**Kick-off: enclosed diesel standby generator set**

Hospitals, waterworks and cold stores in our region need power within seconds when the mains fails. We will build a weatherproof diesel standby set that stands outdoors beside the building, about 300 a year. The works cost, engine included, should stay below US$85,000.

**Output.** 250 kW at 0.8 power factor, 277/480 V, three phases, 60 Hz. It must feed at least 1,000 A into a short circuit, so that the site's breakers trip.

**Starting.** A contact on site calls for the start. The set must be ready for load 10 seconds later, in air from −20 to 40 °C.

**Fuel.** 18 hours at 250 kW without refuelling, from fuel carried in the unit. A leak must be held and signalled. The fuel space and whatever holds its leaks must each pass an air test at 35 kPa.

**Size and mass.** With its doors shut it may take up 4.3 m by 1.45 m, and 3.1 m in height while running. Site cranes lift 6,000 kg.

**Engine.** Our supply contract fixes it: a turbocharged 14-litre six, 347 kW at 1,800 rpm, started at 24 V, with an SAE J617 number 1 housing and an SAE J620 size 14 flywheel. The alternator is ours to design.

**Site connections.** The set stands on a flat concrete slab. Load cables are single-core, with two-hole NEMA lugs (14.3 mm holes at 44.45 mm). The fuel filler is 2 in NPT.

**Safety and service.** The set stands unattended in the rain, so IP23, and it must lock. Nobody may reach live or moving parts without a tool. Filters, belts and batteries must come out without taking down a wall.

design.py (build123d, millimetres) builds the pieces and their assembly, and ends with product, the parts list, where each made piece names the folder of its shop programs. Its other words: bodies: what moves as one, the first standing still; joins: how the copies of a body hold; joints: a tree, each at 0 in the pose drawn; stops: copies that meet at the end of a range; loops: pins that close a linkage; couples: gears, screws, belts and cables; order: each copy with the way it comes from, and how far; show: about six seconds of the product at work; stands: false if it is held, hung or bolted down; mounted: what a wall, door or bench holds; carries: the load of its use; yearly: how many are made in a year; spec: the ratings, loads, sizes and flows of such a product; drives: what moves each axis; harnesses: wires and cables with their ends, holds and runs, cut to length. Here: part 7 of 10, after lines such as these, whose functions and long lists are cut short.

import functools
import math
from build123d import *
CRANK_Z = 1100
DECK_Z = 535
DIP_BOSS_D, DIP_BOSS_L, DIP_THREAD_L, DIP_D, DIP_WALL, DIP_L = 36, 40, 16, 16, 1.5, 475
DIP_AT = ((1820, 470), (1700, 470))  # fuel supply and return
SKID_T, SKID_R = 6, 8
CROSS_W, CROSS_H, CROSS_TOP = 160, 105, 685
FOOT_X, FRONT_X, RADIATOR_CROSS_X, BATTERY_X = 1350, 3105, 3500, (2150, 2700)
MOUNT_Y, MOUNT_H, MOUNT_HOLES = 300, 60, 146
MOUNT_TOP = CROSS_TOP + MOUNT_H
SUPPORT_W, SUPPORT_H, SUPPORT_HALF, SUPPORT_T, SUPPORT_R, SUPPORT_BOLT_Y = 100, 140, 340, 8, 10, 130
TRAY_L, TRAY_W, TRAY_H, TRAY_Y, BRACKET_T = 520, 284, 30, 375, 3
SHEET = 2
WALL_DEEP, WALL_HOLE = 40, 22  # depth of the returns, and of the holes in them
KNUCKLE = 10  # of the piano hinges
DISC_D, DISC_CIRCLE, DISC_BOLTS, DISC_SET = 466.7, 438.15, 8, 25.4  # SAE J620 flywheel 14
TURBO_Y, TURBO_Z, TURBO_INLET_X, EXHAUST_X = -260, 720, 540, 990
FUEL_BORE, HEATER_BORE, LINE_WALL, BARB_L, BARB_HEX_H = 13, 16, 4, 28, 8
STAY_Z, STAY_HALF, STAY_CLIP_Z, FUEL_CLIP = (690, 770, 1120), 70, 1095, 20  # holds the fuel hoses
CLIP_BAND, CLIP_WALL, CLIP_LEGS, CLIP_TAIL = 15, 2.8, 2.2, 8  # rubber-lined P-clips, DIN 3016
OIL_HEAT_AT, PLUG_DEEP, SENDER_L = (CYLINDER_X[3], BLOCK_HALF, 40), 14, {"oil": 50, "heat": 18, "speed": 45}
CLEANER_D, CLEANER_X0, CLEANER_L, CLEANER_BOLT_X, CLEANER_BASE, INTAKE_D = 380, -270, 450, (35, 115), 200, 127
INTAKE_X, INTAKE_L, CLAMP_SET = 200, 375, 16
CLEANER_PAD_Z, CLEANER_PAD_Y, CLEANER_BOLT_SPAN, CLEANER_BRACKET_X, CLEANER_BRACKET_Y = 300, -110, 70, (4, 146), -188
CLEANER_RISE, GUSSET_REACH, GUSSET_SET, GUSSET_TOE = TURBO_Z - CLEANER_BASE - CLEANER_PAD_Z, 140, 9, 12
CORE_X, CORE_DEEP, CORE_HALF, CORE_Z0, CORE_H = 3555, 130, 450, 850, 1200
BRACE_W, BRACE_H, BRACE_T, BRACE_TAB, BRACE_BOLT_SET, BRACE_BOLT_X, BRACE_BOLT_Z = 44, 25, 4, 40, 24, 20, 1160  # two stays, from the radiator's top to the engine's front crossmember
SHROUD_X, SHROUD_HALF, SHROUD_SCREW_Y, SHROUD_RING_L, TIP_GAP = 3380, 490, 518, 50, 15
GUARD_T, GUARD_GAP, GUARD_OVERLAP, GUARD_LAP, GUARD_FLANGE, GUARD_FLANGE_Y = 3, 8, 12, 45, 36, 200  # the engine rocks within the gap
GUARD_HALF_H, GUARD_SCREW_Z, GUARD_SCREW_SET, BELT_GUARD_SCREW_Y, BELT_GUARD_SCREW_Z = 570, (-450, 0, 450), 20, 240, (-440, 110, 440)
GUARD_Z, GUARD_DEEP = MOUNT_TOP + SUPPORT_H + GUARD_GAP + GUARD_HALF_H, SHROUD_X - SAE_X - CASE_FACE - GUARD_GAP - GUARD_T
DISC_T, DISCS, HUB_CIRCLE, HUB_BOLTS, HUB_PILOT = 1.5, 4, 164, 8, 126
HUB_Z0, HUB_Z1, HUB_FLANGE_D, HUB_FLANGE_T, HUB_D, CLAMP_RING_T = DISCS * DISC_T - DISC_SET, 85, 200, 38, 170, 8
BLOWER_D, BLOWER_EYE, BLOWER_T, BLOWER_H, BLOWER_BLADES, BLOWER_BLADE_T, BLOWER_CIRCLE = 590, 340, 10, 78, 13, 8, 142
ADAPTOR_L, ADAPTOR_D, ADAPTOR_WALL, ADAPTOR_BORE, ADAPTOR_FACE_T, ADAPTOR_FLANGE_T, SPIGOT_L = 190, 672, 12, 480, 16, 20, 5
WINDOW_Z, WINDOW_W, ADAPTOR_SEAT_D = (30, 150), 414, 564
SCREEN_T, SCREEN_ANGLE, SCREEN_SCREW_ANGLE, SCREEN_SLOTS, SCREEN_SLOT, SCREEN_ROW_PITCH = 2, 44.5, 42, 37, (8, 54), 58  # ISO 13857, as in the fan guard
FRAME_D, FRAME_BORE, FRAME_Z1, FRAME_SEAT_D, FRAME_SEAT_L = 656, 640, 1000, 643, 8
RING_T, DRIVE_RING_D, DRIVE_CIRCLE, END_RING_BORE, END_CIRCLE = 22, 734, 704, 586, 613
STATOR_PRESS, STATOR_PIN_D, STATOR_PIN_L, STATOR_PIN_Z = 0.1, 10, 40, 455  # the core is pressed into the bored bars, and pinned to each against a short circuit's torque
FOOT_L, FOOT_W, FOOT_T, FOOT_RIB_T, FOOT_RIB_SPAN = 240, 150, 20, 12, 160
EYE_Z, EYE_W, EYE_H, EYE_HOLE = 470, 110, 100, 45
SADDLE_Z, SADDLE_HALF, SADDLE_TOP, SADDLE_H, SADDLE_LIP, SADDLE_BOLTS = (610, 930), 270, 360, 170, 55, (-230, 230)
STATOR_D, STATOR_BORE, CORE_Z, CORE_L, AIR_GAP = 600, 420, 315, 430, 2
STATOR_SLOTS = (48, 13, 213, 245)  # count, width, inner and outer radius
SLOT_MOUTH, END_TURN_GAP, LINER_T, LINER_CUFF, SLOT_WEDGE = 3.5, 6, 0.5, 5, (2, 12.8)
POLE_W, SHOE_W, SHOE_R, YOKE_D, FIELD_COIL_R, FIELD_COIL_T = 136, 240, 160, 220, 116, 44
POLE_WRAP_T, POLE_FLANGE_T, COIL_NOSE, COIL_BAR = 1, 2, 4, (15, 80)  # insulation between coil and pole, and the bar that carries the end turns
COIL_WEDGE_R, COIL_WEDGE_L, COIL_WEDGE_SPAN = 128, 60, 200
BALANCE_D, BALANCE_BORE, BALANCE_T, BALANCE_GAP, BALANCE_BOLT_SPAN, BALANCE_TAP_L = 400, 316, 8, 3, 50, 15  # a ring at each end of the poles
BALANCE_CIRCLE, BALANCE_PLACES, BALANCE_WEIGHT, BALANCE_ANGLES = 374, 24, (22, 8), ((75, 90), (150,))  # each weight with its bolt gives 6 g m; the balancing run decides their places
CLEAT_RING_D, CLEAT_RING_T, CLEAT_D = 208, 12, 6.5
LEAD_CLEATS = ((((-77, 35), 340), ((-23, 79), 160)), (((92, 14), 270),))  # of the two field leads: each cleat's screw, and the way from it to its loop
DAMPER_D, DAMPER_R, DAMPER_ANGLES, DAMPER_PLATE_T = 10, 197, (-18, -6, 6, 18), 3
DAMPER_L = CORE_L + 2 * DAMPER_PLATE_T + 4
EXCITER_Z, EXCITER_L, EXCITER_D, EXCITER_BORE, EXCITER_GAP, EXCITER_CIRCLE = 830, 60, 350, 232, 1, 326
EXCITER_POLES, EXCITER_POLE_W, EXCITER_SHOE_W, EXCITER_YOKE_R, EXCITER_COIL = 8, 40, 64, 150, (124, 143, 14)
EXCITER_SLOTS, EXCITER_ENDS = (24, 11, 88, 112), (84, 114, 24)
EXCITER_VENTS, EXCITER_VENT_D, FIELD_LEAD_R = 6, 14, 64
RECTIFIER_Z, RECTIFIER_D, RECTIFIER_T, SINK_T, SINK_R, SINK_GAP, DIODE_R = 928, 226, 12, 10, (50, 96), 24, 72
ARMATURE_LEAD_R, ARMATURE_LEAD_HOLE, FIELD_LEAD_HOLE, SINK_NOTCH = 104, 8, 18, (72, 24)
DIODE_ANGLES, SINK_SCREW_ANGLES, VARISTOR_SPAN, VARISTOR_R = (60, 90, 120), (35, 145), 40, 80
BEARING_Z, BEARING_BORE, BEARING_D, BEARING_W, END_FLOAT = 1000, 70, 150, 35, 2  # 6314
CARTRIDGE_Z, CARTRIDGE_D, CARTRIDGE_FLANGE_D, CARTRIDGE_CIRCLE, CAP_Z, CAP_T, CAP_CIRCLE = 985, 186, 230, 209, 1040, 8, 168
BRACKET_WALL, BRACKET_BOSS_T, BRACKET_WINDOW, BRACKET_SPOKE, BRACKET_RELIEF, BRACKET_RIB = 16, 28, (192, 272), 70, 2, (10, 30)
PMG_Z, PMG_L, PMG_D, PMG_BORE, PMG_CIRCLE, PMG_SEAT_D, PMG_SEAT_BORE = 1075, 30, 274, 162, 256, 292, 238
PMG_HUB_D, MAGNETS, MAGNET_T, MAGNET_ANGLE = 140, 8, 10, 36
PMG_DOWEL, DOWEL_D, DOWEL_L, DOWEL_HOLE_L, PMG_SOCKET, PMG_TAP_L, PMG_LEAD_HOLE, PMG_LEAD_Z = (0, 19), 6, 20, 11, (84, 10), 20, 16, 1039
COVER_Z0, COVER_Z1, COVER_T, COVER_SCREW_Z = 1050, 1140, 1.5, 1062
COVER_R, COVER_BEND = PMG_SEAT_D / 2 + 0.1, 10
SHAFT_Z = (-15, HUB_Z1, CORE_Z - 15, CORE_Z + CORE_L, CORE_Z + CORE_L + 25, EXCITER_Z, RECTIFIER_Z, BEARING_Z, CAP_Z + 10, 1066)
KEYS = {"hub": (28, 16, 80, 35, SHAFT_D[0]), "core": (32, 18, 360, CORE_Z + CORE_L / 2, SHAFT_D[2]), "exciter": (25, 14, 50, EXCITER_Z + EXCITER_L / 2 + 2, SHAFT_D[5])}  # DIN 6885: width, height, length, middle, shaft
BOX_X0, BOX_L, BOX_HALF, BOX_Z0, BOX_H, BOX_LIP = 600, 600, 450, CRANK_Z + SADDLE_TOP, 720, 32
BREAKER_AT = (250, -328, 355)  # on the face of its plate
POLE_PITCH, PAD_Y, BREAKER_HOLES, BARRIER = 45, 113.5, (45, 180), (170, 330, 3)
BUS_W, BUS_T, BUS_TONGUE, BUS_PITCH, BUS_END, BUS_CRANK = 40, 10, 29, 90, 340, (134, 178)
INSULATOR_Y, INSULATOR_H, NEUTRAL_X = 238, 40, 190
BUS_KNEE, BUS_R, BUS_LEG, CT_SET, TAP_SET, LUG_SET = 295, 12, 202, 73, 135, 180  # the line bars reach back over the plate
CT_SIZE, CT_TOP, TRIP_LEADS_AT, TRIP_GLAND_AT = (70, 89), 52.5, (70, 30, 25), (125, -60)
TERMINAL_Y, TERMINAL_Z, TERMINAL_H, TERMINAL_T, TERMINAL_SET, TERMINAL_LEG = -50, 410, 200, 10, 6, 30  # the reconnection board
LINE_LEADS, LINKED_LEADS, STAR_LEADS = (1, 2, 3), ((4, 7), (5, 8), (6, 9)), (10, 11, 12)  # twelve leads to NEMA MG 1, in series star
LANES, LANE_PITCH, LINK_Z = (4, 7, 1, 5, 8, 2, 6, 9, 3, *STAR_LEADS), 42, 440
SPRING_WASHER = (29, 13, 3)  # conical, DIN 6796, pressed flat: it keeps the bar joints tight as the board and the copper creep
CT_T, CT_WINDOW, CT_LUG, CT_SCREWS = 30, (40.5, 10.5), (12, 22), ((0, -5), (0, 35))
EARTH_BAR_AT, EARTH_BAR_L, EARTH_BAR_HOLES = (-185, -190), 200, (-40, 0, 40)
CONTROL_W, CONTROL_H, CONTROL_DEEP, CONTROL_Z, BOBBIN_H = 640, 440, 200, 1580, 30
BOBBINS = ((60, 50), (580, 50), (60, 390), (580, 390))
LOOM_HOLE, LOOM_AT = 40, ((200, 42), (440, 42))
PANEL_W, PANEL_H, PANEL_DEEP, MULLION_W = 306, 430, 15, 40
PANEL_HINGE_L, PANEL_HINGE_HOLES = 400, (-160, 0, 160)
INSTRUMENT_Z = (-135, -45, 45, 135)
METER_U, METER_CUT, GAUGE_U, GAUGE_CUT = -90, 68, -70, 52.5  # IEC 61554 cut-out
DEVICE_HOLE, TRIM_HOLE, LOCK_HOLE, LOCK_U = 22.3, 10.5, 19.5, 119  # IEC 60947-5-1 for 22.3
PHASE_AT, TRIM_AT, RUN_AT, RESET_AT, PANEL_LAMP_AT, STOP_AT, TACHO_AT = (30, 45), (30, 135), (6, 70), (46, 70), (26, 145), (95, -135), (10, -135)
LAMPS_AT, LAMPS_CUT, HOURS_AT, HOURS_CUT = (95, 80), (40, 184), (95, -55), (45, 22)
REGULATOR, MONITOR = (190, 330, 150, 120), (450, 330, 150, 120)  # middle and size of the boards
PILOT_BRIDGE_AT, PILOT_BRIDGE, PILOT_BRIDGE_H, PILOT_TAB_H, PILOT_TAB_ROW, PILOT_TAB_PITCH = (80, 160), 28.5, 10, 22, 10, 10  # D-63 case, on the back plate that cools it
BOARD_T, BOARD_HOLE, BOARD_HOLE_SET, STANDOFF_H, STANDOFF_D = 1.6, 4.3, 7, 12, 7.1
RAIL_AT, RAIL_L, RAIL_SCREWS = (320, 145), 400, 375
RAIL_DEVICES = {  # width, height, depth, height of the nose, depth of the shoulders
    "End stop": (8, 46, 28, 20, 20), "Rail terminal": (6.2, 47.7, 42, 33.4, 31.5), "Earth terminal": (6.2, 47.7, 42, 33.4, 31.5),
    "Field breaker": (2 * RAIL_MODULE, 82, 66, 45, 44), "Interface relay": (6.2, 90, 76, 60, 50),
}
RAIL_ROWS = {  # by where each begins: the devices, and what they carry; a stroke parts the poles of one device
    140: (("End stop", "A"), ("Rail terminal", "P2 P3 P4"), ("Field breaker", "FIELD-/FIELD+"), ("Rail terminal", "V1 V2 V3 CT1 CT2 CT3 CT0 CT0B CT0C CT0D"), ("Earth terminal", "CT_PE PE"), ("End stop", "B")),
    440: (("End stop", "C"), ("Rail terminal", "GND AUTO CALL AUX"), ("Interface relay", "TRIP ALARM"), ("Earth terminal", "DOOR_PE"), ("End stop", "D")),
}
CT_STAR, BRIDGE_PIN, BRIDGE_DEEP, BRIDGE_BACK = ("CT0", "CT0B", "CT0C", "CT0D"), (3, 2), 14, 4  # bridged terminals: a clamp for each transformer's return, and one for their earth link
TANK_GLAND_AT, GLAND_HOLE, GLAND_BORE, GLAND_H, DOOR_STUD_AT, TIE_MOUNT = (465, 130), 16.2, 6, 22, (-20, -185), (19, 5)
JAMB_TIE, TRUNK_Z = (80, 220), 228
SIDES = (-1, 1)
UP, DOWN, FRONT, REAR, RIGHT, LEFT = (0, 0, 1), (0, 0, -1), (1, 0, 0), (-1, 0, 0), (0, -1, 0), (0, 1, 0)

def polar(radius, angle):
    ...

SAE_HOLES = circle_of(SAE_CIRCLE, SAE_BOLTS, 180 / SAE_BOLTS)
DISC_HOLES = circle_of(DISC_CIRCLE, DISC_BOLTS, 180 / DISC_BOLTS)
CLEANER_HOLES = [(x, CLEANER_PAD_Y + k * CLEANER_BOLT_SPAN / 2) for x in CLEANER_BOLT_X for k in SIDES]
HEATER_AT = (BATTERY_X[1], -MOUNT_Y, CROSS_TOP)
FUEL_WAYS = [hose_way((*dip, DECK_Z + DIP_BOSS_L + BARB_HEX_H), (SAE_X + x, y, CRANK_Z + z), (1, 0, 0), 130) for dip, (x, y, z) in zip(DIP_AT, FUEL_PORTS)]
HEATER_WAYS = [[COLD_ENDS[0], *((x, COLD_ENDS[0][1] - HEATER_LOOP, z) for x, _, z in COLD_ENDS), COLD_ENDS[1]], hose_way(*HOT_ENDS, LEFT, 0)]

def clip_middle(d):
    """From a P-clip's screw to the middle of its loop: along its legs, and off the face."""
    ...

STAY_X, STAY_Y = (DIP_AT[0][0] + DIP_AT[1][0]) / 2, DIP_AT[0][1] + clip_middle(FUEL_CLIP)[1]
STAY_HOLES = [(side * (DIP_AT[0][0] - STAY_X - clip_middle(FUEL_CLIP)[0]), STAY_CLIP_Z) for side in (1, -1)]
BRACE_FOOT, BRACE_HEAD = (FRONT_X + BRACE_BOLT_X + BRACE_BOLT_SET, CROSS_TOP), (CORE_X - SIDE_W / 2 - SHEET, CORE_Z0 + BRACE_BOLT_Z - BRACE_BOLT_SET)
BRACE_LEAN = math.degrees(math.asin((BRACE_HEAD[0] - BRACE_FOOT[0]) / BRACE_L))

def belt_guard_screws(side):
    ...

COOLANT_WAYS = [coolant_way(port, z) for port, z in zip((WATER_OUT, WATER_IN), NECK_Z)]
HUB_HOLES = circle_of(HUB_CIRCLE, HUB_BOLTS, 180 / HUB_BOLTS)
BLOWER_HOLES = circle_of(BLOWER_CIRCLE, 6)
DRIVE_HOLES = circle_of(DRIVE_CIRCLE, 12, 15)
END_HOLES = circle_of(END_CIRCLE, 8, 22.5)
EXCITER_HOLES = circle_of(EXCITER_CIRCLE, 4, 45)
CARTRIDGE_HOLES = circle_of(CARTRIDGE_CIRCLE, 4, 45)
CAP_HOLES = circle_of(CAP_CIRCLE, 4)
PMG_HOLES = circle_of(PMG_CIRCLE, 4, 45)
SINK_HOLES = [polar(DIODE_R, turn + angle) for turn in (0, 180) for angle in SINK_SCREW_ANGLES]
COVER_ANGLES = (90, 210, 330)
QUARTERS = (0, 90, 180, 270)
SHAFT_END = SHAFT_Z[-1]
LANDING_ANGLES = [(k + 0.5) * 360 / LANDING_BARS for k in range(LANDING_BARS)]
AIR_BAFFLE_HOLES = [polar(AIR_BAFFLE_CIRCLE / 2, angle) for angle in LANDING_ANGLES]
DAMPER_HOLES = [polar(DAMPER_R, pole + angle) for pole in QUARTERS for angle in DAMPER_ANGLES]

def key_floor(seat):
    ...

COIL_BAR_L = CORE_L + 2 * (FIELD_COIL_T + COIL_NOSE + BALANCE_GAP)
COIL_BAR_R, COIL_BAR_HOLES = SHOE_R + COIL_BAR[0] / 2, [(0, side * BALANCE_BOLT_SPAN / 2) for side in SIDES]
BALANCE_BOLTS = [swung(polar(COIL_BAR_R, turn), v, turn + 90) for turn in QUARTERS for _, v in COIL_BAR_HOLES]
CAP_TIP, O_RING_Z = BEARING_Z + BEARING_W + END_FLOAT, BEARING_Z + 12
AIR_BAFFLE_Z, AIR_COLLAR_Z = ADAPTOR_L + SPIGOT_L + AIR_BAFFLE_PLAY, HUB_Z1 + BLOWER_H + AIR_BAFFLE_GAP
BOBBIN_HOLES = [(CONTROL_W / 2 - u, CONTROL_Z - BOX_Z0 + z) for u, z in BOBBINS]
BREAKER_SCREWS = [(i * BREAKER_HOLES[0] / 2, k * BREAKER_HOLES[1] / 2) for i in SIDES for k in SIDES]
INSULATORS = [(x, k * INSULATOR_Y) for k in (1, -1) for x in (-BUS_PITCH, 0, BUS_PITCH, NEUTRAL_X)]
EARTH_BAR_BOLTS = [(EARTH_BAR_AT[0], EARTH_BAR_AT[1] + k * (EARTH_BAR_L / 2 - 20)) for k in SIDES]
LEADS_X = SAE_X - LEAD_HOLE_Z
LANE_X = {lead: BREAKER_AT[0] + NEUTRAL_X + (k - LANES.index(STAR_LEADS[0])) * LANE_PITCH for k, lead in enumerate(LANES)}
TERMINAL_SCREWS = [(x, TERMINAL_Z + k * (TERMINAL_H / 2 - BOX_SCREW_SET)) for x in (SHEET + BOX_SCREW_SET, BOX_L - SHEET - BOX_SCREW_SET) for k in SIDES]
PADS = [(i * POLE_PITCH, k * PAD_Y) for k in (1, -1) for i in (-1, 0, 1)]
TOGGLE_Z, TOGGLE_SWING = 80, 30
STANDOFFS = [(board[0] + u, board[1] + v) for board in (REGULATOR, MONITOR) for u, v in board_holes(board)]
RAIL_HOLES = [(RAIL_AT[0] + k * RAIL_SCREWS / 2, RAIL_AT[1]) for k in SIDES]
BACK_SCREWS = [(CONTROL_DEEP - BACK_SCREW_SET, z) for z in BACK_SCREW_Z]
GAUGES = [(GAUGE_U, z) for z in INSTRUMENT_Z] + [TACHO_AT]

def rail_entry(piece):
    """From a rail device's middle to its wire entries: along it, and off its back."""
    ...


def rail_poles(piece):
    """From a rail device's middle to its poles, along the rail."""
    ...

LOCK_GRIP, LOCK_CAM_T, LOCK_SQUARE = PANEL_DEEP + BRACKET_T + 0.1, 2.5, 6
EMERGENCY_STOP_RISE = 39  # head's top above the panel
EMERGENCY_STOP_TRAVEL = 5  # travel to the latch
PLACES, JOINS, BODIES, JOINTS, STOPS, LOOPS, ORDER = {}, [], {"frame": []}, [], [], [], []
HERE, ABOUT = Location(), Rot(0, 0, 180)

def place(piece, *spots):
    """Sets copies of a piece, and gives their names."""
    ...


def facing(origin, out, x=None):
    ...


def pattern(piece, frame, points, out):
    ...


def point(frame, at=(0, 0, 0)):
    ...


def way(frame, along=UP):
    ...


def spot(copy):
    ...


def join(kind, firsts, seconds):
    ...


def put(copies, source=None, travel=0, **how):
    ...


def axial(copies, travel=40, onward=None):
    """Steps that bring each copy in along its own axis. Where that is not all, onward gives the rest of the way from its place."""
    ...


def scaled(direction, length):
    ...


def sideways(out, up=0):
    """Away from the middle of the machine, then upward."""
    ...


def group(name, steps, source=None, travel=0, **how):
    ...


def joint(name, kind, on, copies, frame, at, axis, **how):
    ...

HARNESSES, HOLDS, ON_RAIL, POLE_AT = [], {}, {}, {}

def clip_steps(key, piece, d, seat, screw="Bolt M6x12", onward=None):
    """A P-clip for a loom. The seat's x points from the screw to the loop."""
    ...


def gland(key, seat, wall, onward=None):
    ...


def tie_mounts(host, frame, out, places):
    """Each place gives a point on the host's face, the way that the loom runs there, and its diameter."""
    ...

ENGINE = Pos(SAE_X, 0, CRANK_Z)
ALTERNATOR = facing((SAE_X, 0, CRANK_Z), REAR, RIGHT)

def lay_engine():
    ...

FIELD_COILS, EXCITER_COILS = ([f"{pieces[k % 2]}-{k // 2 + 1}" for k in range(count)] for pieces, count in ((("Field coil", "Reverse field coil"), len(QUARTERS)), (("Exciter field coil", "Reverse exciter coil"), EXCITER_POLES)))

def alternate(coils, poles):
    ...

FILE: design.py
def lay_alternator():
    at = lambda z, turn=0: ALTERNATOR * Pos(0, 0, z) * Rot(0, 0, turn)
    ring_of = lambda piece, places, z, out=UP: pattern(piece, ALTERNATOR, [(*p, z) for p in places], out)
    radial = lambda piece, r, z, angles: [pattern(piece, ALTERNATOR, [(*polar(r, angle), z)], (*polar(1, angle), 0))[0] for angle in angles]

    def wound(core, winding):
        join("glue", winding, core)  # impregnating varnish
        return [put(core), put(winding, in_place="wound")]

    # Welded frame
    shell, drive_ring, end_ring = place("Stator frame", at(0)), place("Drive end ring", at(ADAPTOR_L)), place("Bearing end ring", at(FRAME_Z1 - RING_T))
    bars = place("Landing bar", *[at(0, angle) for angle in LANDING_ANGLES])
    tops = place("Lifting eye", ENGINE * Pos(-EYE_Z, 0, 0)) + place("Box saddle", *[ENGINE * Pos(-z, 0, 0) * turn for z, turn in zip(SADDLE_Z, (HERE, ABOUT))])
    duct = place("Lead duct", *[Pos(LEADS_X, 0, CRANK_Z) * turn for turn in (HERE, ABOUT)])
    frame = [put(shell), put(bars, FRONT, 600), put(drive_ring, FRONT, 40), put(end_ring, REAR, 40), put(tops + duct[:1], UP, 200), put(duct[1:], UP, 200)]
    for side, turn in ((-1, ABOUT), (1, HERE)):
        ribs = place("Foot rib", *[Pos(FOOT_X + k * FOOT_RIB_SPAN / 2, 0, CRANK_Z) * turn for k in SIDES])
        plate = place("Foot plate", Pos(FOOT_X, side * MOUNT_Y, MOUNT_TOP))
        bearer = place("Box bearer", Pos(BOX_X0 + BOX_L / 2, side * SADDLE_HALF, BOX_Z0) * turn)
        join("weld", ribs, shell + plate)
        join("weld", bearer, tops[1:])
        frame += [put(ribs + bearer, (0, side, 0), 150), put(plate, DOWN, 40)]
    join("weld", bars + drive_ring + end_ring + tops + duct, shell)
    stator = place("Stator core", at(CORE_Z))
    pins = radial("Stator pin", FRAME_D / 2 - STATOR_PIN_L, STATOR_PIN_Z, LANDING_ANGLES)
    join("press", pins, stator + shell)
    winding = place("Stator winding", at(CORE_Z))
    slots = [at(CORE_Z, 360 * k / STATOR_SLOTS[0]) for k in range(STATOR_SLOTS[0])]
    liners, closers = place("Slot liner", *slots), place("Slot wedge", *[slot * Pos(STATOR_SLOTS[2] + SLOT_WEDGE[0] / 2, 0, 0) for slot in slots])
    join("glue", liners + closers, stator + winding)  # impregnating varnish
    steps = frame + group("wound stator", [put(stator), put(liners, FRONT, 500), put(winding, in_place="wound"), put(closers, FRONT, 560)], FRONT, 700) + axial(pins, STATOR_PIN_L + 10)
    baffle, collar = place("Air baffle", at(AIR_BAFFLE_Z)), place("Baffle collar", at(AIR_COLLAR_Z))
    join("weld", collar, baffle)
    steps += group("air baffle", [put(baffle), put(collar, FRONT, 20)], FRONT, 40) + axial(ring_of("Screw M5x12", AIR_BAFFLE_HOLES, AIR_BAFFLE_Z, DOWN))  # with thread lock

    # Rotor
    first = {piece: len(spots) for piece, spots in PLACES.items()}
    shaft = place("Shaft", at(0))
    keys = {seat: place(seat.capitalize() + " key", ALTERNATOR * Pos(0, key_floor(seat), z)) for seat, (*_, z, _) in KEYS.items()}
    poles, coils = place("Rotor core", at(CORE_Z)), alternate(FIELD_COILS, [at(CORE_Z, turn) for turn in QUARTERS])
    wraps = place("Pole insulation", *map(spot, coils))
    supports = place("Coil support bar", *[spot(coil) * Pos(COIL_BAR_R, 0, CORE_L / 2) for coil in coils])
    dampers = ring_of("Damper bar", DAMPER_HOLES, CORE_Z + (CORE_L - DAMPER_L) / 2)
    plates = [place("Damper plate", *[at(z, turn) for turn in QUARTERS]) for z in (CORE_Z - DAMPER_PLATE_T, CORE_Z + CORE_L)]
    for k, bar in enumerate(dampers):
        join("solder", [bar], [end[k // len(DAMPER_ANGLES)] for end in plates])  # silver brazed
    wedges = [place("Coil wedge", *[at(CORE_Z + (CORE_L + end * COIL_WEDGE_SPAN) / 2, turn) for turn in QUARTERS]) for end in SIDES]
    join("glue", wraps + wedges[0] + wedges[1], poles)  # impregnating varnish
    join("weld", supports, poles)
    for coil, wrap in zip(coils, wraps):
        join("glue", [coil], [wrap])
    hoops, weights = [], []
    for end, out, angles in zip(SIDES, (DOWN, UP), BALANCE_ANGLES):
        z, places = CORE_Z + (CORE_L + end * COIL_BAR_L) / 2, [polar(BALANCE_CIRCLE / 2, angle) for angle in angles]
        hoops += axial(ring_of("Balance ring", [(0, 0)], z, out)) + axial(ring_of("Bolt M6x20", BALANCE_BOLTS, z + end * BALANCE_T, out))
        weights += axial(ring_of("Balance weight", places, z + end * BALANCE_T, out)) + axial(ring_of("Bolt M8x16", places, z + end * (BALANCE_T + BALANCE_WEIGHT[1]), out))  # with thread lock
    carrier, cleats = place("Cleat ring", at(SHAFT_Z[4] - CLEAT_RING_T)), []
    for k, lead in enumerate(LEAD_CLEATS, 1):
        for n, (screw, turn) in enumerate(lead, 1):
            cleats += clip_steps(f"lead {k} cleat {n}", "Lead cleat", CLEAT_D, ALTERNATOR * Pos(*screw, SHAFT_Z[4]) * Rot(0, 0, turn))
    exciter, rectifier = place("Exciter rotor core", at(EXCITER_Z)), place("Rectifier hub", at(RECTIFIER_Z))
    face = RECTIFIER_Z + RECTIFIER_T + SINK_T
    sinks, varistor = place("Diode heat sink", at(face - SINK_T), at(face - SINK_T, 180)), ring_of("Varistor", [(VARISTOR_R, 0)], face)
    fixings = ring_of("Bolt M6x20", SINK_HOLES, face) + ring_of("Hex screw M5x8", [(VARISTOR_R, k * VARISTOR_SPAN / 2) for k in SIDES], face + 1.5)
    for piece, turn in (("Forward diode", 0), ("Reverse diode", 180)):
        fixings += ring_of(piece, [polar(DIODE_R, turn + angle) for angle in DIODE_ANGLES], face)
    hub, blower = place("Drive hub", at(0)), place("Blower", at(HUB_Z1))
    discs = place("Drive disc", *[at(HUB_Z0 - (k + 1) * DISC_T) for k in range(DISCS)]) + place("Clamp ring", at(-DISC_SET - CLAMP_RING_T))
    inner, circlip = place("Bearing inner ring", at(BEARING_Z)), place("Circlip", at(BEARING_Z + BEARING_W))
    pmg_hub, magnets = place("PMG hub", at(0)), place("PMG magnet", *[at(PMG_Z, 360 * k / MAGNETS) for k in range(MAGNETS)])
    dowel, pmg_bolt = ring_of("Dowel", [PMG_DOWEL], SHAFT_END - DOWEL_L / 2), ring_of("Bolt M10x60", [(0, 0)], PMG_Z + PMG_L)
    blower_bolts, hub_bolts = ring_of("Bolt M10x30", BLOWER_HOLES, HUB_Z1 + BLOWER_T), ring_of("Bolt M16x40", HUB_HOLES, -DISC_SET - CLAMP_RING_T, DOWN)
    disc_bolts, armature = ring_of("Bolt M12x30", DISC_HOLES, HUB_Z0), place("Exciter rotor winding", at(EXCITER_Z))
    BODIES["crank"] += [f"{piece}-{k + 1}" for piece, spots in PLACES.items() for k in range(first.get(piece, 0), len(spots))]
    join("press", poles + carrier + exciter + rectifier + hub + inner + dowel, shaft)
    join("glue", magnets, pmg_hub)

    # Bearing, end bracket and pilot exciter
    cartridge, outer, cap = place("Bearing cartridge", at(0)), place("Bearing outer ring", at(BEARING_Z)), place("Bearing cap", at(0))
    o_ring = place("Bearing O-ring", at(O_RING_Z))
    join("press", o_ring, cartridge + outer)  # squeezed by a fifth
    join("snap", circlip, shaft)
    rotor = [put(shaft), put(keys["core"] + keys["exciter"], UP, 40), put(dowel, REAR, 30),
             *group("wound poles", [put(poles), put(dampers, REAR, 460), put(plates[0], FRONT, 20), put(plates[1], REAR, 20), put(supports, REAR, 500),
                                   put(wraps, in_place="wound"), put(coils, in_place="wound"), put(wedges[0], FRONT, 220), put(wedges[1], REAR, 220), *hoops], FRONT, 850),
             *group("lead cleats", [put(carrier), *cleats], REAR, 320),
             *group("exciter rotor", wound(exciter, armature), REAR, 260),
             *group("rectifier", [put(rectifier), put(sinks, REAR, 20), put(varistor, REAR, 20), *axial(fixings)], REAR, 150),
             *group("bearing", [put(cartridge), put(o_ring, REAR, 40), put(inner + outer, REAR, 50)], REAR, 100), put(circlip, REAR, 50), put(cap, REAR, 50), *axial(ring_of("Bolt M6x20", CAP_HOLES, CAP_Z + CAP_T)), put(keys["hub"], UP, 200),
             *group("hub and blower", [put(hub), put(blower, REAR, 20), *axial(blower_bolts, 100)], FRONT, 200), *[put([disc], FRONT, 20) for disc in discs], *axial(hub_bolts, 50), *weights]
    steps += group("rotor", rotor, FRONT, 950)
    field = wound(place("Exciter stator core", at(EXCITER_Z)), alternate(EXCITER_COILS, [at(EXCITER_Z, (k + 0.5) * 360 / EXCITER_POLES) for k in range(EXCITER_POLES)]))
    steps += group("end bracket", [put(place("End bracket", at(0))), *group("exciter stator", field, FRONT, 60), *axial(ring_of("Cap screw M8x80", EXCITER_HOLES, EXCITER_Z, DOWN), 110)], REAR, 260)
    steps += axial(ring_of("Bolt M10x40", END_HOLES, FRAME_Z1 + BRACKET_WALL) + ring_of("Bolt M10x40", CARTRIDGE_HOLES, FRAME_Z1 + BRACKET_BOSS_T), 110)
    steps += group("PMG rotor", [put(pmg_hub), put(magnets, REAR, 40)], REAR, 40) + axial(pmg_bolt, 70)
    steps += group("PMG stator", wound(place("PMG stator core", at(PMG_Z)), place("PMG winding", at(PMG_Z))), REAR, 70) + axial(ring_of("Cap screw M6x45", PMG_HOLES, PMG_Z + PMG_L), 70)
    steps += [put(place("PMG cover", at(0)), REAR, 100), *axial(radial("Screw M5x12", COVER_R + COVER_T, COVER_SCREW_Z, COVER_ANGLES))]
    steps += [put(place("Adaptor", at(0)), FRONT, 260), *axial(ring_of("Bolt M12x40", DRIVE_HOLES, ADAPTOR_L - ADAPTOR_FLANGE_T, DOWN), 50)]

    # On the engine; the coupling's bolts go in through the air outlets
    outlet = lambda at: (scaled(Vector(0, at.Y, at.Z - CRANK_Z).normalized(), 180),)
    coupled = group("alternator", steps, REAR, 80) + axial(disc_bolts, 85, outlet) + axial(ring_of("Bolt M10x40", SAE_HOLES, ADAPTOR_FACE_T), 57, outlet)
    for turn in QUARTERS:
        screen = place("Outlet screen", at(0, turn + 45))
        coupled += [put(screen, way(spot(screen[0]), FRONT), 150), *axial(radial("Bolt M6x12", ADAPTOR_D / 2 + SCREEN_T, sum(WINDOW_Z) / 2, [turn + 45 + k * SCREEN_SCREW_ANGLE for k in SIDES]))]
    return coupled


def lay_set():
    ORDER.extend(group("engine and alternator", lay_engine() + lay_alternator(), path=[[-60, 0, 0], [0, 0, 1600]]))
    ORDER.extend(axial(pattern("Bolt M16x40", HERE, [(x, side * MOUNT_Y, MOUNT_TOP + t) for x, t in ((FOOT_X, FOOT_T), (FRONT_X, SUPPORT_T)) for side in SIDES], UP), 45, sideways(200, 1500)))
    for side, turn in zip(SIDES, (HERE, Rot(180, 0, 0))):
        frame, y, z = Pos(SHROUD_X, 0, GUARD_Z) * turn, side * SHROUD_SCREW_Y, CORE_Z0 + BRACE_BOLT_Z
        ORDER.append(put(place("Fan guard", frame), way(frame, RIGHT), 700))
        ORDER.append(put(place("Radiator stay", Pos(BRACE_FOOT[0], y, BRACE_FOOT[1]) * Rot(0, BRACE_LEAN, 0)), path=[[0, side * 24, 150], [0, side * 200, 0]],
                         turn={"at": [BRACE_FOOT[0], y + side * BRACE_W / 2, CROSS_TOP], "axis": (-side, 0, 0), "angle": 9}))
        fasten("Bolt M10x20", HERE, [(FRONT_X + BRACE_BOLT_X, y, CROSS_TOP + BRACE_T)], UP, 140, sideways(200))
        fasten("Bolt M8x20", HERE, [(BRACE_HEAD[0] - BRACE_T, y, z)], REAR, 25, sideways(200))
        fasten("Nut M8", HERE, [(BRACE_HEAD[0] + SHEET + BRACKET_T, y, z)], FRONT, 30, sideways(200))
        fasten("Box screw", frame, [(GUARD_LAP / 2, -SHROUD_HALF - GUARD_T, high) for high in GUARD_SCREW_Z], RIGHT, 200)


def lay_belt_guards():
    back = SHROUD_X - GUARD_DEEP - GUARD_T
    for side, piece in zip(SIDES, ("Belt guard right", "Belt guard left")):
        ORDER.append(put(place(piece, Pos(back, 0, CRANK_Z)), (0, side, 0), 700))
        fasten("Bolt M6x12", Pos(back, 0, GUARD_Z), [(0, *p) for p in belt_guard_screws(side)], REAR, 20, sideways(450))


def hose_joint(hose, clamp, frame, length, spigots):
    """A hose over two spigots, with a worm-drive clamp at each end."""
    sleeve, clamps = place(hose, frame), place(clamp, frame * Pos(0, 0, CLAMP_SET), frame * Pos(0, 0, length - CLAMP_SET))
    join("press", sleeve, spigots)
    join("clamp", clamps, sleeve)
    return sleeve, clamps


def lay_pipes():
    for hose, points, necks in zip(("Upper coolant hose", "Lower coolant hose"), COOLANT_WAYS, (["Hose neck-1", "Thermostat housing-1"], ["Hose neck-2", "Water pump-1"])):
        clipped_hose(hose, "Coolant clamp", HERE, points, necks)
    bracket = place("Cleaner bracket", ENGINE * Pos(0, 0, CLEANER_PAD_Z))
    web = spot(bracket[0]) * Pos(0, CLEANER_BRACKET_Y + SKID_T / 2, CLEANER_RISE / 2)
    gussets = [place("Cleaner gusset", *[web * Rot(turn, 0, 0) * Pos(x - end * GUSSET_SET, SKID_T / 2, SKID_T - CLEANER_RISE / 2) for x, end in zip(CLEANER_BRACKET_X, SIDES)]) for turn in (0, 180)]
    join("weld", gussets[0] + gussets[1], bracket)
    cleaner = place("Air cleaner", ENGINE * Pos(CLEANER_X0, TURBO_Y, TURBO_Z))
    down = pattern("Bolt M10x25", ENGINE, [(*p, CLEANER_PAD_Z + SKID_T) for p in CLEANER_HOLES], UP)
    up = pattern("Bolt M10x20", ENGINE, [(x, y - CLEANER_PAD_Y + TURBO_Y, TURBO_Z - CLEANER_BASE - SKID_T) for x, y in CLEANER_HOLES], DOWN)
    sleeve, clamps = hose_joint("Intake hose", "Intake clamp", ENGINE * facing((INTAKE_X, TURBO_Y, TURBO_Z), FRONT), INTAKE_L, cleaner + ["Turbocharger-1"])
    ORDER.extend([*group("cleaner stand", [put(bracket), put(gussets[0], LEFT, 160), put(gussets[1], RIGHT, 160)], UP, 700),
                  *axial(down), put(sleeve, REAR, 100), put(cleaner, REAR, 100), *axial(up), put(clamps, in_place="opened")])


def clipped_hose(hose, clip, frame, points, barbs):
    line, clips = place(hose, frame), []
    for end, bend in ((points[0], points[1]), (points[-1], points[-2])):
        along = (Vector(bend) - Vector(end)).normalized()
        clips += pattern(clip, frame, [Vector(end) + along * BARB_L / 2], tuple(along))
    join("press", line, barbs)
    join("clamp", clips, line)
    ORDER.extend([put(line, in_place="threaded"), put(clips, in_place="opened")])


def lay_hoses():
    barbs = pattern("Fuel barb", HERE, [(*p, DECK_Z + DIP_BOSS_L) for p in DIP_AT], UP)
    feet = pattern("Bolt M10x20", Pos(*HEATER_AT), [(0, k * MOUNT_HOLES / 2, 6) for k in SIDES], UP)
    ORDER.extend([put(barbs, UP, 1500), put(place("Coolant heater", Pos(*HEATER_AT)), path=[[0, 0, 130], [0, -500, 0]]), *axial(feet, 180, sideways(500))])
    for hose, points, barb, port, (u, z) in zip(("Fuel supply hose", "Fuel return hose"), FUEL_WAYS, barbs, ("Engine block-1", "Fuel drain-1"), STAY_HOLES):
        seat = facing((STAY_X + u, STAY_Y, z), RIGHT, (u, 0, 0))
        ORDER.extend([*axial(place(f"P-clip {FUEL_CLIP}", seat)), *axial(place("Bolt M6x12", seat * Pos(0, 0, CLIP_LEGS)))])
        clipped_hose(hose, "Fuel hose clip", HERE, points, [barb, port])
    for hose, points in zip(("Heater hose", "Heater outlet hose"), HEATER_WAYS):
        clipped_hose(hose, "Heater hose clip", HERE, points, ["Coolant heater-1", "Engine block-1"])


BOX = Pos(BOX_X0, 0, BOX_Z0)
SWITCHGEAR = BOX * facing(BREAKER_AT, RIGHT, FRONT)
BUS, LINE_BARS = SWITCHGEAR * Pos(0, 0, INSULATOR_H), ("Rear line bar", "Middle line bar", "Front line bar")
CONTROL = Pos(BOX_X0 - BOBBIN_H - CONTROL_DEEP, CONTROL_W / 2, CONTROL_Z) * Rot(0, 0, -90)


# Tie mounts in the control box: place, the loom's way and its diameter
BACK_TIES = {
    "over transformer terminals": (262, TRUNK_Z, FRONT, 10), "over pilot terminals": (110, TRUNK_Z, FRONT, 13),
    "under monitor": (405, 176, UP, 13), "over grommet": (405, 100, UP, 13), "beside monitor": (570, 270, UP, 11),
}
DOOR_TIES = {
    "meter door": {"meter door top": (-70, 190, FRONT, 13), "meter door upper": (-10, 100, UP, 13), "meter door middle": (-10, -10, UP, 13), "meter door lower": (-10, -90, UP, 10)},
    "engine door": {"engine door top": (60, 190, FRONT, 11), "engine door upper": (-25, 90, UP, 6), "engine door middle": (-25, 0, UP, 6), "engine door lower": (-25, -90, UP, 6), "engine door corner": (55, -90, FRONT, 4)},
}


def on_face(frame, u, z, deep=0):
    """On a wall or door, looking out of it."""
    return frame * facing((u, deep, z), RIGHT, FRONT)


def lay_switchgear():
    on = lambda piece, places, z, out=UP: pattern(piece, SWITCHGEAR, [(*p, z) for p in places], out)
    plate, barrier, case = on("Breaker plate", [(0, 0)], 0), on("Breaker barrier", [(0, 0)], 0), on("Breaker case", [(0, 0)], BARRIER[2])
    toggle = place("Breaker toggle", spot(case[0]) * Pos(0, 0, TOGGLE_Z) * Rot(TOGGLE_SWING / 2, 0, 0))
    joint("breaker", "hinge", "frame", toggle, spot(toggle[0]), (0, 0, 0), REAR, range=[0, TOGGLE_SWING], holds_by=case + toggle)
    STOPS.extend({"joint": "breaker", "at": end, "between": toggle + case} for end in (0, TOGGLE_SWING))
    steps = [put(plate), *axial(barrier), put(case + toggle, RIGHT, 40), *axial(on("Cap screw M5x120", BREAKER_SCREWS, BARRIER[2] + 110), 150), *axial(on("Busbar insulator", INSULATORS, 0), 150), *axial(on("Bolt M8x16", INSULATORS, -BRACKET_T, DOWN))]
    load = place("Outer phase bar", BUS * ABOUT * Pos(0, 0, BUS_T) * Rot(0, 180, 0), BUS * ABOUT) + place("Middle phase bar", BUS * ABOUT)
    line = [place(piece, BUS)[0] for piece in LINE_BARS]
    steps += [put(load + line + on("Neutral bar", [(NEUTRAL_X, 0)], INSULATOR_H) + on("Earth bar", [EARTH_BAR_AT], 0), RIGHT, 300)]
    for pole in (-1, 0, 1):
        middle = BUS * Pos(pole * BUS_PITCH, BUS_KNEE + BUS_T, -CT_SET) * Rot(180, 0, 0)
        steps += [put(place("Current transformer", middle * Pos(0, CT_WINDOW[1] / 2, 0)), LEFT, 150), *axial(pattern("Screw M4x20", middle, [(u, BUS_T + 20, v) for u, v in CT_SCREWS], LEFT), 60)]
    steps += gland("trip gland", SWITCHGEAR * facing((*TRIP_GLAND_AT, -BRACKET_T), DOWN), BRACKET_T)
    steps += axial(on("Bolt M10x25", PADS, INSULATOR_H + BUS_T) + on("Bolt M8x20", INSULATORS, INSULATOR_H + BUS_T) + on("Bolt M8x25", EARTH_BAR_BOLTS, BUS_T), 150)
    return steps + axial(on("Nut M8", EARTH_BAR_BOLTS, -BRACKET_T, DOWN))


def piano_hinge(name, wall, jamb, z, hand, screws):
    """At a jamb to the left (-1) or right (1) of its door: the pin's frame, the two leaves and the screws."""
    pin = wall * Pos(jamb - hand * KNUCKLE / 2, -KNUCKLE / 2, z) * (HERE if hand < 0 else Rot(0, 180, 0))
    leaves = place(name + " fixed leaf", pin) + place(name + " moving leaf", pin)
    return pin, leaves, pattern("Screw M5x8", pin, [(-KNUCKLE / 2 - SHEET, WALL_HOLE + KNUCKLE / 2, v) for v in screws], REAR)


def selector(piece, door, frame):
    head, handle, nut, contacts = (place(f"{piece} {part}", frame) for part in ("head", "handle", "nut", "contacts"))
    BODIES[door] += head + nut + contacts
    join("snap", contacts, head)
    joint(piece.lower(), "hinge", door, handle, frame, (0, 0, 0), UP, range=[-45, 45], holds_by=head + handle)
    return [put(head + handle, way(frame), 40), put(nut, way(frame, DOWN), 60), put(contacts, way(frame, DOWN), 60)]


def lay_instrument_door(piece, hand, mullion):
    name, jamb = piece.lower(), CONTROL_W / 2 + hand * (CONTROL_W / 2 - SHEET)
    frame = CONTROL * Pos(jamb - hand * (KNUCKLE + PANEL_W / 2), 0, CONTROL_H / 2)
    fit = lambda part, places: place(part, *[on_face(frame, *p) for p in places])
    behind = lambda part, places: pattern(part, frame, [(u, SHEET, z) for u, z in places], LEFT)
    door, (pin, leaves, screws) = place(piece, frame), piano_hinge("Panel hinge", CONTROL, jamb, CONTROL_H / 2, hand, PANEL_HINGE_HOLES)
    lock = on_face(frame, -hand * LOCK_U, 0) * (HERE if hand < 0 else ABOUT)
    body, knob, cam = (place("Panel lock " + part, lock) for part in ("body", "knob", "cam"))
    nuts, cam_screw = behind("Panel lock nut", [(-hand * LOCK_U, 0)]), pattern("Screw M4x8", lock, [(0, 0, -LOCK_GRIP - LOCK_CAM_T)], DOWN)
    joint(name, "hinge", "frame", door + leaves[1:] + body, pin, (0, 0, 0), DOWN, range=[0, 100], after={name + " lock": 90}, holds_by=cam + mullion)
    joint(name + " lock", "hinge", name, knob + cam + cam_screw, lock, (0, 0, 0), UP, range=[0, 90], holds_by=body + knob)
    STOPS.append({"joint": name, "at": 0, "between": door + mullion})
    steps = [put(door), put(leaves, way(pin, REAR), 30), put(body + knob, REAR, 60)]
    if hand < 0:
        snapped, screwed, contacts = fit("Panel meter", [(METER_U, z) for z in INSTRUMENT_Z]), fit("Voltage trimmer", [TRIM_AT]), []
        nuts += fit("Trimmer nut", [TRIM_AT])
        steps += [put(screwed, FRONT, 40), *selector("Phase selector", name, on_face(frame, *PHASE_AT))]
    else:
        snapped, gauges = fit("Annunciator", [LAMPS_AT]) + fit("Hour meter", [HOURS_AT]) + fit("Panel lamp", [PANEL_LAMP_AT]), fit("Engine gauge", GAUGES)
        collar, head, nut, contacts = (fit("Stop button " + part, [STOP_AT]) for part in ("body", "head", "nut", "contacts"))
        screwed, nuts = gauges + collar, nuts + behind("Gauge nut", GAUGES)
        joint("emergency stop", "slide", name, head, spot(collar[0]), (0, 0, EMERGENCY_STOP_RISE), DOWN, range=[0, EMERGENCY_STOP_TRAVEL], holds_by=collar + head)
        steps += [put(gauges, REAR, 70), put(collar + head, REAR, 40), put(nut, FRONT, 60), put(contacts, FRONT, 60)]
        steps += selector("Run switch", name, on_face(frame, *RUN_AT)) + selector("Reset switch", name, on_face(frame, *RESET_AT))
        contacts += nut
    join("weld", leaves[1:], door)
    join("snap", snapped, door)
    stud, mounts = behind("Earth stud", [DOOR_STUD_AT]), tie_mounts(door, frame, LEFT, {key: ((u, SHEET, z), *rest) for key, (u, z, *rest) in DOOR_TIES[name].items()})
    join("weld", stud, door)
    nuts += place("Nut M5", spot(stud[0]) * Pos(0, 0, 1))
    BODIES[name] += snapped + screwed + nuts + contacts + stud + mounts
    return group(name, steps[:2] + axial(stud) + steps[2:] + axial(snapped + nuts + mounts, 90), REAR, 100) + axial(screws) + [put(cam, FRONT, CONTROL_DEEP)] + axial(cam_screw, CONTROL_DEEP)

def lay_control_box():
    box, floor, back = (place(piece, CONTROL) for piece in ("Control box", "Control box floor", "Control box back"))
    mullion = place("Control mullion", CONTROL * Pos(CONTROL_W / 2, PANEL_DEEP, 0))
    join("weld", floor + mullion, box)
    join("weld", mullion, floor)
    on = lambda piece, places, rise: place(piece, *[on_face(CONTROL, u, z, CONTROL_DEEP - rise) for u, z in places])
    standoffs, rail = on("Standoff", STANDOFFS, 0), on("DIN rail", [RAIL_AT], SHEET)
    boards = on("Regulator board", [REGULATOR[:2]], STANDOFF_H) + on("Monitor board", [MONITOR[:2]], STANDOFF_H)
    screws = on("Screw M4x8", STANDOFFS, STANDOFF_H + BOARD_T) + on("Small screw", RAIL_HOLES, SHEET + 1)
    rectifier = on("Pilot rectifier", [PILOT_BRIDGE_AT], SHEET)  # on thermal paste
    screws += on("Rectifier screw", [PILOT_BRIDGE_AT], SHEET + PILOT_BRIDGE_H)
    for u, row in RAIL_ROWS.items():
        for piece, nets in ((piece, poles.split("/")) for piece, carried in row for poles in carried.split()):
            wide = RAIL_DEVICES[piece][0]
            device, u = on(piece, [(u + wide / 2, RAIL_AT[1])], SHEET + 2)[0], u + wide
            for net, x in zip(nets, rail_poles(piece)):
                ON_RAIL[net], POLE_AT[net] = device, x
    devices, bridge = list(dict.fromkeys(ON_RAIL.values())), place("Terminal bridge", spot(ON_RAIL[CT_STAR[0]]))
    join("press", bridge, [ON_RAIL[net] for net in CT_STAR])
    mounts = tie_mounts(back, CONTROL, RIGHT, {key: ((u, CONTROL_DEEP - SHEET, z), *rest) for key, (u, z, *rest) in BACK_TIES.items()})
    jambs = tie_mounts(box, CONTROL, FRONT, {"meter jamb": ((SHEET, *JAMB_TIE), UP, 13)}) + tie_mounts(box, CONTROL, REAR, {"engine jamb": ((CONTROL_W - SHEET, *JAMB_TIE), UP, 11)})
    join("press", standoffs, back)
    join("snap", devices, rail)
    inside = [put(back), put(standoffs, FRONT, 20), *axial(on("Grommet", LOOM_AT, SHEET)), *group("terminal rail", [put(rail), *[put([d], RIGHT, RAIL_L) for d in devices], *axial(bridge)], REAR, 40), put(boards + rectifier, REAR, 40), *axial(screws + mounts)]
    front = [put(box), put(floor, DOWN, 20), put(mullion, REAR, 40), *axial(jambs, 20, lambda at: (scaled(REAR, 120),)), *gland("tank gland", CONTROL * facing((*TANK_GLAND_AT, 0), DOWN), SHEET, lambda at: (scaled(REAR, 160),))]
    front += [*lay_instrument_door("Meter door", -1, mullion), *lay_instrument_door("Engine door", 1, mullion)]
    held = pattern("Small screw", CONTROL, [(0, *p) for p in BACK_SCREWS], REAR) + pattern("Small screw", CONTROL, [(CONTROL_W, *p) for p in BACK_SCREWS], FRONT)
    return [*axial(on("Bobbin mount", BOBBINS, -BOBBIN_H)), *axial(on("Grommet", LOOM_AT, -BOBBIN_H)), *axial(pattern("Bolt M8x16", BOX, [(SHEET, *p) for p in BOBBIN_HOLES], FRONT)),
            *group("control plate", inside, REAR, 60), *axial(on("Bolt M8x16", BOBBINS, SHEET)), *group("control box", front, REAR, 120), *axial(held)]


# Wiring
FREE_LENGTHS = {  # of each harness's stretches, in the order of its runs
    "Armature leads": (75, 75, 75, 75, 75, 75),
    "Field lead 1": (92, 40, 81, 63, 34),
    "Field lead 2": (92, 40, 82, 24),
    "Pole links": (57, 57, 57),
    "Exciter coil links": (92, 92, 92, 92, 92, 92, 92),
    "Main leads": (116, 560, 108, 530, 105, 420, 151, 265, 105, 475, 108, 460, 116, 355, 151, 265, 116, 450, 108, 440, 105, 345, 151, 275, 105, 445, 108, 460, 116, 485),
    "Earth straps": (210, 240),
    "Pilot leads": (120,),
    "Alternator loom": (165, 85, 145, 240, 100, 190, 235, 230, 95, 95, 195, 195, 185, 140, 185, 140, 190, 140, 290, 95, 95, 90, 67, 63, 80, 80, 85, 85, 85, 90, 95, 100, 105, 110, 115, 120),
    "Meter loom": (115, 90, 175, 300, 125, 115, 85, 80, 75, 75, 70, 75, 60, 61, 63, 45, 70, 110, 80, 70, 125, 85, 115, 115, 90, 110, 60, 60, 62, 140, 42, 45, 40),
    "Engine door loom": (170, 300, 185, 95, 95, 95, 85, 130, 160, 155, 130, 115, 80, 110, 105, 105, 80, 115, 105, 100, 90, 90, 60, 105),
    "Rail loom": (65, 80, 80, 80, 52, 53, 80),
    "Battery cables": (510, 163, 240, 145),
    "Engine loom": (79, 370, 280, 195, 330, 280, 280, 480, 230, 310, 290, 255, 435, 290, 395, 145, 205, 300, 300, 185, 210, 178, 178, 210, 350, 255, 295, 390, 130, 158, 160, 60, 90, 95, 210, 200, 185, 180, 135,
                    255, 180, 145, 195, 115, 305, 160, 175),
    "Heater cable": (505, 225),
}
MAIN_WIRE, BATTERY_WIRE, STRAP_WIRE, EARTH_WIRE = "185 mm2 silicone black", "70 mm2 flex", "50 mm2 flex green-yellow", "2.5 mm2 flex green-yellow"
VOLT_WIRE, CT_WIRE, FIELD_WIRE = "1.5 mm2 600 V", "2.5 mm2 600 V", "AWG16 silicone"
PICKUP_CABLE, PICKUP_CABLE_D = "2x0.5 screened twisted pair cable", 5
PHASE_COLOURS = ("brown", "orange", "yellow")
RATED_AMPS, FIELD_AMPS, EXCITER_AMPS, CT_AMPS = 451, 55, 3, 3.8


class Harness:
    """Ends are given in the frame of the copy that they lie on, and the points of runs in the machine's."""

    def __init__(self, name, after=None):
        self.lengths = iter(FREE_LENGTHS.get(name, ()))
        self.ends, self.holds, self.runs, self.wires, self.cables = {}, {}, [], [], []
        HARNESSES.append({"name": name, "after": after or ORDER[-1]["put"][-1], "ends": self.ends, "holds": self.holds, "runs": self.runs, "wires": self.wires, "cables": self.cables})

    def end(self, key, copy, by, at, out, row=None, frame=None, **more):
        frame = spot(copy) if frame is None else frame
        if by.startswith(("ring", "ferrule")):
            more["fitted_in_place"] = True  # crimped on once the wire is threaded
        self.ends[key] = {"on": copy, "by": by, "at": point(frame, at), "out": way(frame, out), **({"row": way(frame, row)} if row else {}), **more}

    def ring(self, key, stud, d, out, nut=None, **more):
        """Under a bolt's head, or under the nut on a stud; out is in the machine's frame."""
        seat = spot(nut or stud)
        self.end(key, stud, f"ring M{d}", point(seat), out, way(seat), HERE, **more)

    def plug(self, key, copy, at, out, ways=2, **more):
        self.end(key, copy, f"Deutsch {ways}", Vector(at) + Vector(out) * (PLUG_DEEP + 2), out, FRONT, **more)

    def board(self, key, copy, reference, **more):
        self.ends[key] = {"board": copy, "ref": reference, **more}

    def rail(self, net, side):
        """The upper (1) or lower (-1) entry of a device on the rail."""
        reach, level = rail_entry(ON_RAIL[net].rpartition("-")[0])
        self.end("X" + net, ON_RAIL[net], "ferrule", (POLE_AT[net], side * reach, level), (0, side, 0), UP, pitch=20)
        return "X" + net

    def breakout(self, key, at, along):
        self.holds[key] = {"at": list(at), "along": list(along)}

    def run(self, first, *stops, **how):
        via, free = [first], False
        for stop in stops:
            via += ([] if free else [next(self.lengths, 0)]) + [stop if isinstance(stop, str) else list(stop)]
            free = not isinstance(stop, str)
        self.holds.update({key: HOLDS[key] for key in via if isinstance(key, str) and key in HOLDS})
        self.runs.append({"via": via, **how})

    def wire(self, net, kind, amps, *pins):
        """From pin to pin; with more than two it is a daisy chain."""
        pins = [pin if "." in pin else pin + ".1" for pin in pins]
        self.wires += [[net, a, b, kind, amps] for a, b in zip(pins, pins[1:])]

    def pair(self, first, second, *cores):
        """A screened twisted pair: the net and the two pins of its signal, its return and its screen."""
        cores = [[net, str(a), str(b), colour, 0.01] for (net, a, b), colour in zip(cores, ("white", "black", "screen"))]
        self.cables.append({"kind": PICKUP_CABLE, "d": PICKUP_CABLE_D, "from": first, "to": second, "cores": cores})

    def single(self, net, kind, amps, *stops, **how):
        self.run(*stops, **how)
        self.wire(net, kind, amps, stops[0], stops[-1])


def under_apron(at):
    return scaled(REAR, 320), scaled(UP, 400)


def fasten(piece, frame, points, out, travel=30, onward=None):
    """The screws or nuts of terminals."""
    fasteners = pattern(piece, frame, points, out)
    ORDER.extend(axial(fasteners, travel, onward))
    return fasteners


def nearest(piece, frame):
    return min((f"{piece}-{k + 1}" for k in range(len(PLACES[piece]))), key=lambda copy: (spot(copy).position - frame.position).length)


def wire_rotor():
    at = lambda *p: point(ALTERNATOR, p)
    face, coil_z = RECTIFIER_Z + RECTIFIER_T + SINK_T, CORE_Z + CORE_L + 34
    loom = Harness("Armature leads", "@rectifier")
    for piece, turn in (("Forward diode", 0), ("Reverse diode", 180)):
        for k, angle in enumerate((turn + angle for angle in DIODE_ANGLES), 1):
            tail, diode = f"armature {angle}", f"{piece} {k}".lower()
            loom.end(tail, "Exciter rotor winding-1", "lead", (*polar(ARMATURE_LEAD_R, angle), EXCITER_L + EXCITER_ENDS[2]), UP)
            loom.end(diode, f"{piece}-{k}", "solder", (*polar(DIODE_R + 2.5, angle), face + 15), (*polar(1, angle), 0), frame=ALTERNATOR)
            loom.single(f"ARMATURE{k}", "6 mm2 PTFE white", 32, tail, at(*polar(ARMATURE_LEAD_R, angle), face - 5), diode)
    for k, (net, colour, side, across_pole) in enumerate((("ROTOR+", "red", -1, 30), ("ROTOR-", "black", 1, 0)), 1):
        loom, screw = Harness(f"Field lead {k}", "@exciter rotor"), Vector(*SINK_HOLES[2 * k - 1], face)
        loom.end(f"sink {k}", f"Diode heat sink-{k}", "ring M6", screw, (Vector(side * FIELD_LEAD_R, 0, face) - screw).normalized(), UP, ALTERNATOR, after="@rectifier")
        loom.end(f"field {k}", FIELD_COILS[2 - k], "lead", (FIELD_COIL_R, across_pole, SHAFT_Z[4] + clip_middle(CLEAT_D)[1] - CORE_Z), REAR)
        beds = {f"rear bed {k}": EXCITER_Z + EXCITER_L - 10, f"front bed {k}": EXCITER_Z + 10}  # of resin, in a vent of the exciter's core
        HOLDS.update({key: {"by": "glue", "on": "Exciter rotor core-1", "at": at(side * (FIELD_LEAD_R + EXCITER_VENT_D / 4), 0, z), "along": FRONT} for key, z in beds.items()})
        cleats = [f"lead {k} cleat {n + 1}" for n in range(len(LEAD_CLEATS[k - 1]))]
        loom.single(net, "10 mm2 silicone " + colour, FIELD_AMPS, f"sink {k}", at(side * FIELD_LEAD_R, 0, RECTIFIER_Z + RECTIFIER_T / 2), *beds, *cleats, f"field {k}")
    loom = Harness("Pole links", FIELD_COILS[-1])
    for k in (2, 3, 4):
        loom.end(f"finish {k}", FIELD_COILS[k - 1], "lead", (FIELD_COIL_R, 80, coil_z - CORE_Z), REAR)
        loom.end(f"start {k % 4 + 1}", FIELD_COILS[k % 4], "solder", (FIELD_COIL_R, -80, coil_z - CORE_Z), REAR)
        loom.single(f"POLE_LINK{k}", "10 mm2 silicone black", FIELD_AMPS, f"finish {k}", f"start {k % 4 + 1}")
    loom = Harness("Exciter coil links", EXCITER_COILS[-1])
    for k in range(3, EXCITER_POLES + 2):
        first, second = (k - 1) % EXCITER_POLES + 1, k % EXCITER_POLES + 1
        loom.end(f"finish {first}", EXCITER_COILS[first - 1], "lead", exciter_tail(1), UP)
        loom.end(f"start {second}", EXCITER_COILS[second - 1], "solder", exciter_tail(-1), UP)
        loom.single(f"COIL_LINK{first}", "1.5 mm2 PTFE white", EXCITER_AMPS, f"finish {first}", f"start {second}")


def exciter_tail(side):
    return sum(EXCITER_COIL[:2]) / 2, side * 15, EXCITER_L + EXCITER_COIL[2] + COIL_NOSE


def lay_terminal_board():
    """Gives the bolt of each lead that ends on it."""
    on_board = lambda piece, leads: place(piece, *[BOX * Pos(LANE_X[lead], TERMINAL_Y, LINK_Z) for lead in leads])
    leads = [lead for lead in LANES if lead not in LINE_LEADS]
    bars = on_board("Series link", [first for first, _ in LINKED_LEADS]) + on_board("Star bar", STAR_LEADS[:1])
    stack = (("Bolt M12x50", BUS_T, LEFT), ("Spring washer", -TERMINAL_T, RIGHT), ("Nut M12", -TERMINAL_T - SPRING_WASHER[2], RIGHT))
    bolts, washers, nuts = (pattern(piece, BOX, [(LANE_X[lead], TERMINAL_Y + y, LINK_Z) for lead in leads], out) for piece, y, out in stack)
    ORDER.extend(group("terminal board", [put(place("Terminal board", BOX)), put(bars, LEFT, 200), *axial(bolts, 60), *axial(washers, 200), *axial(nuts, 200)], path=[[0, 20, 0], [0, 0, 450]]))
    for piece, y, out in (("Bolt M8x25", 0, LEFT), ("Nut M8", -TERMINAL_T - BRACKET_T, RIGHT)):
        fasten(piece, BOX, [(x, TERMINAL_Y + y, z) for x, z in TERMINAL_SCREWS], out, 60, lambda at: (scaled(FRONT, math.copysign(60, LEADS_X - at.X)), scaled(UP, BOX_H)))
    return dict(zip(leads, bolts))
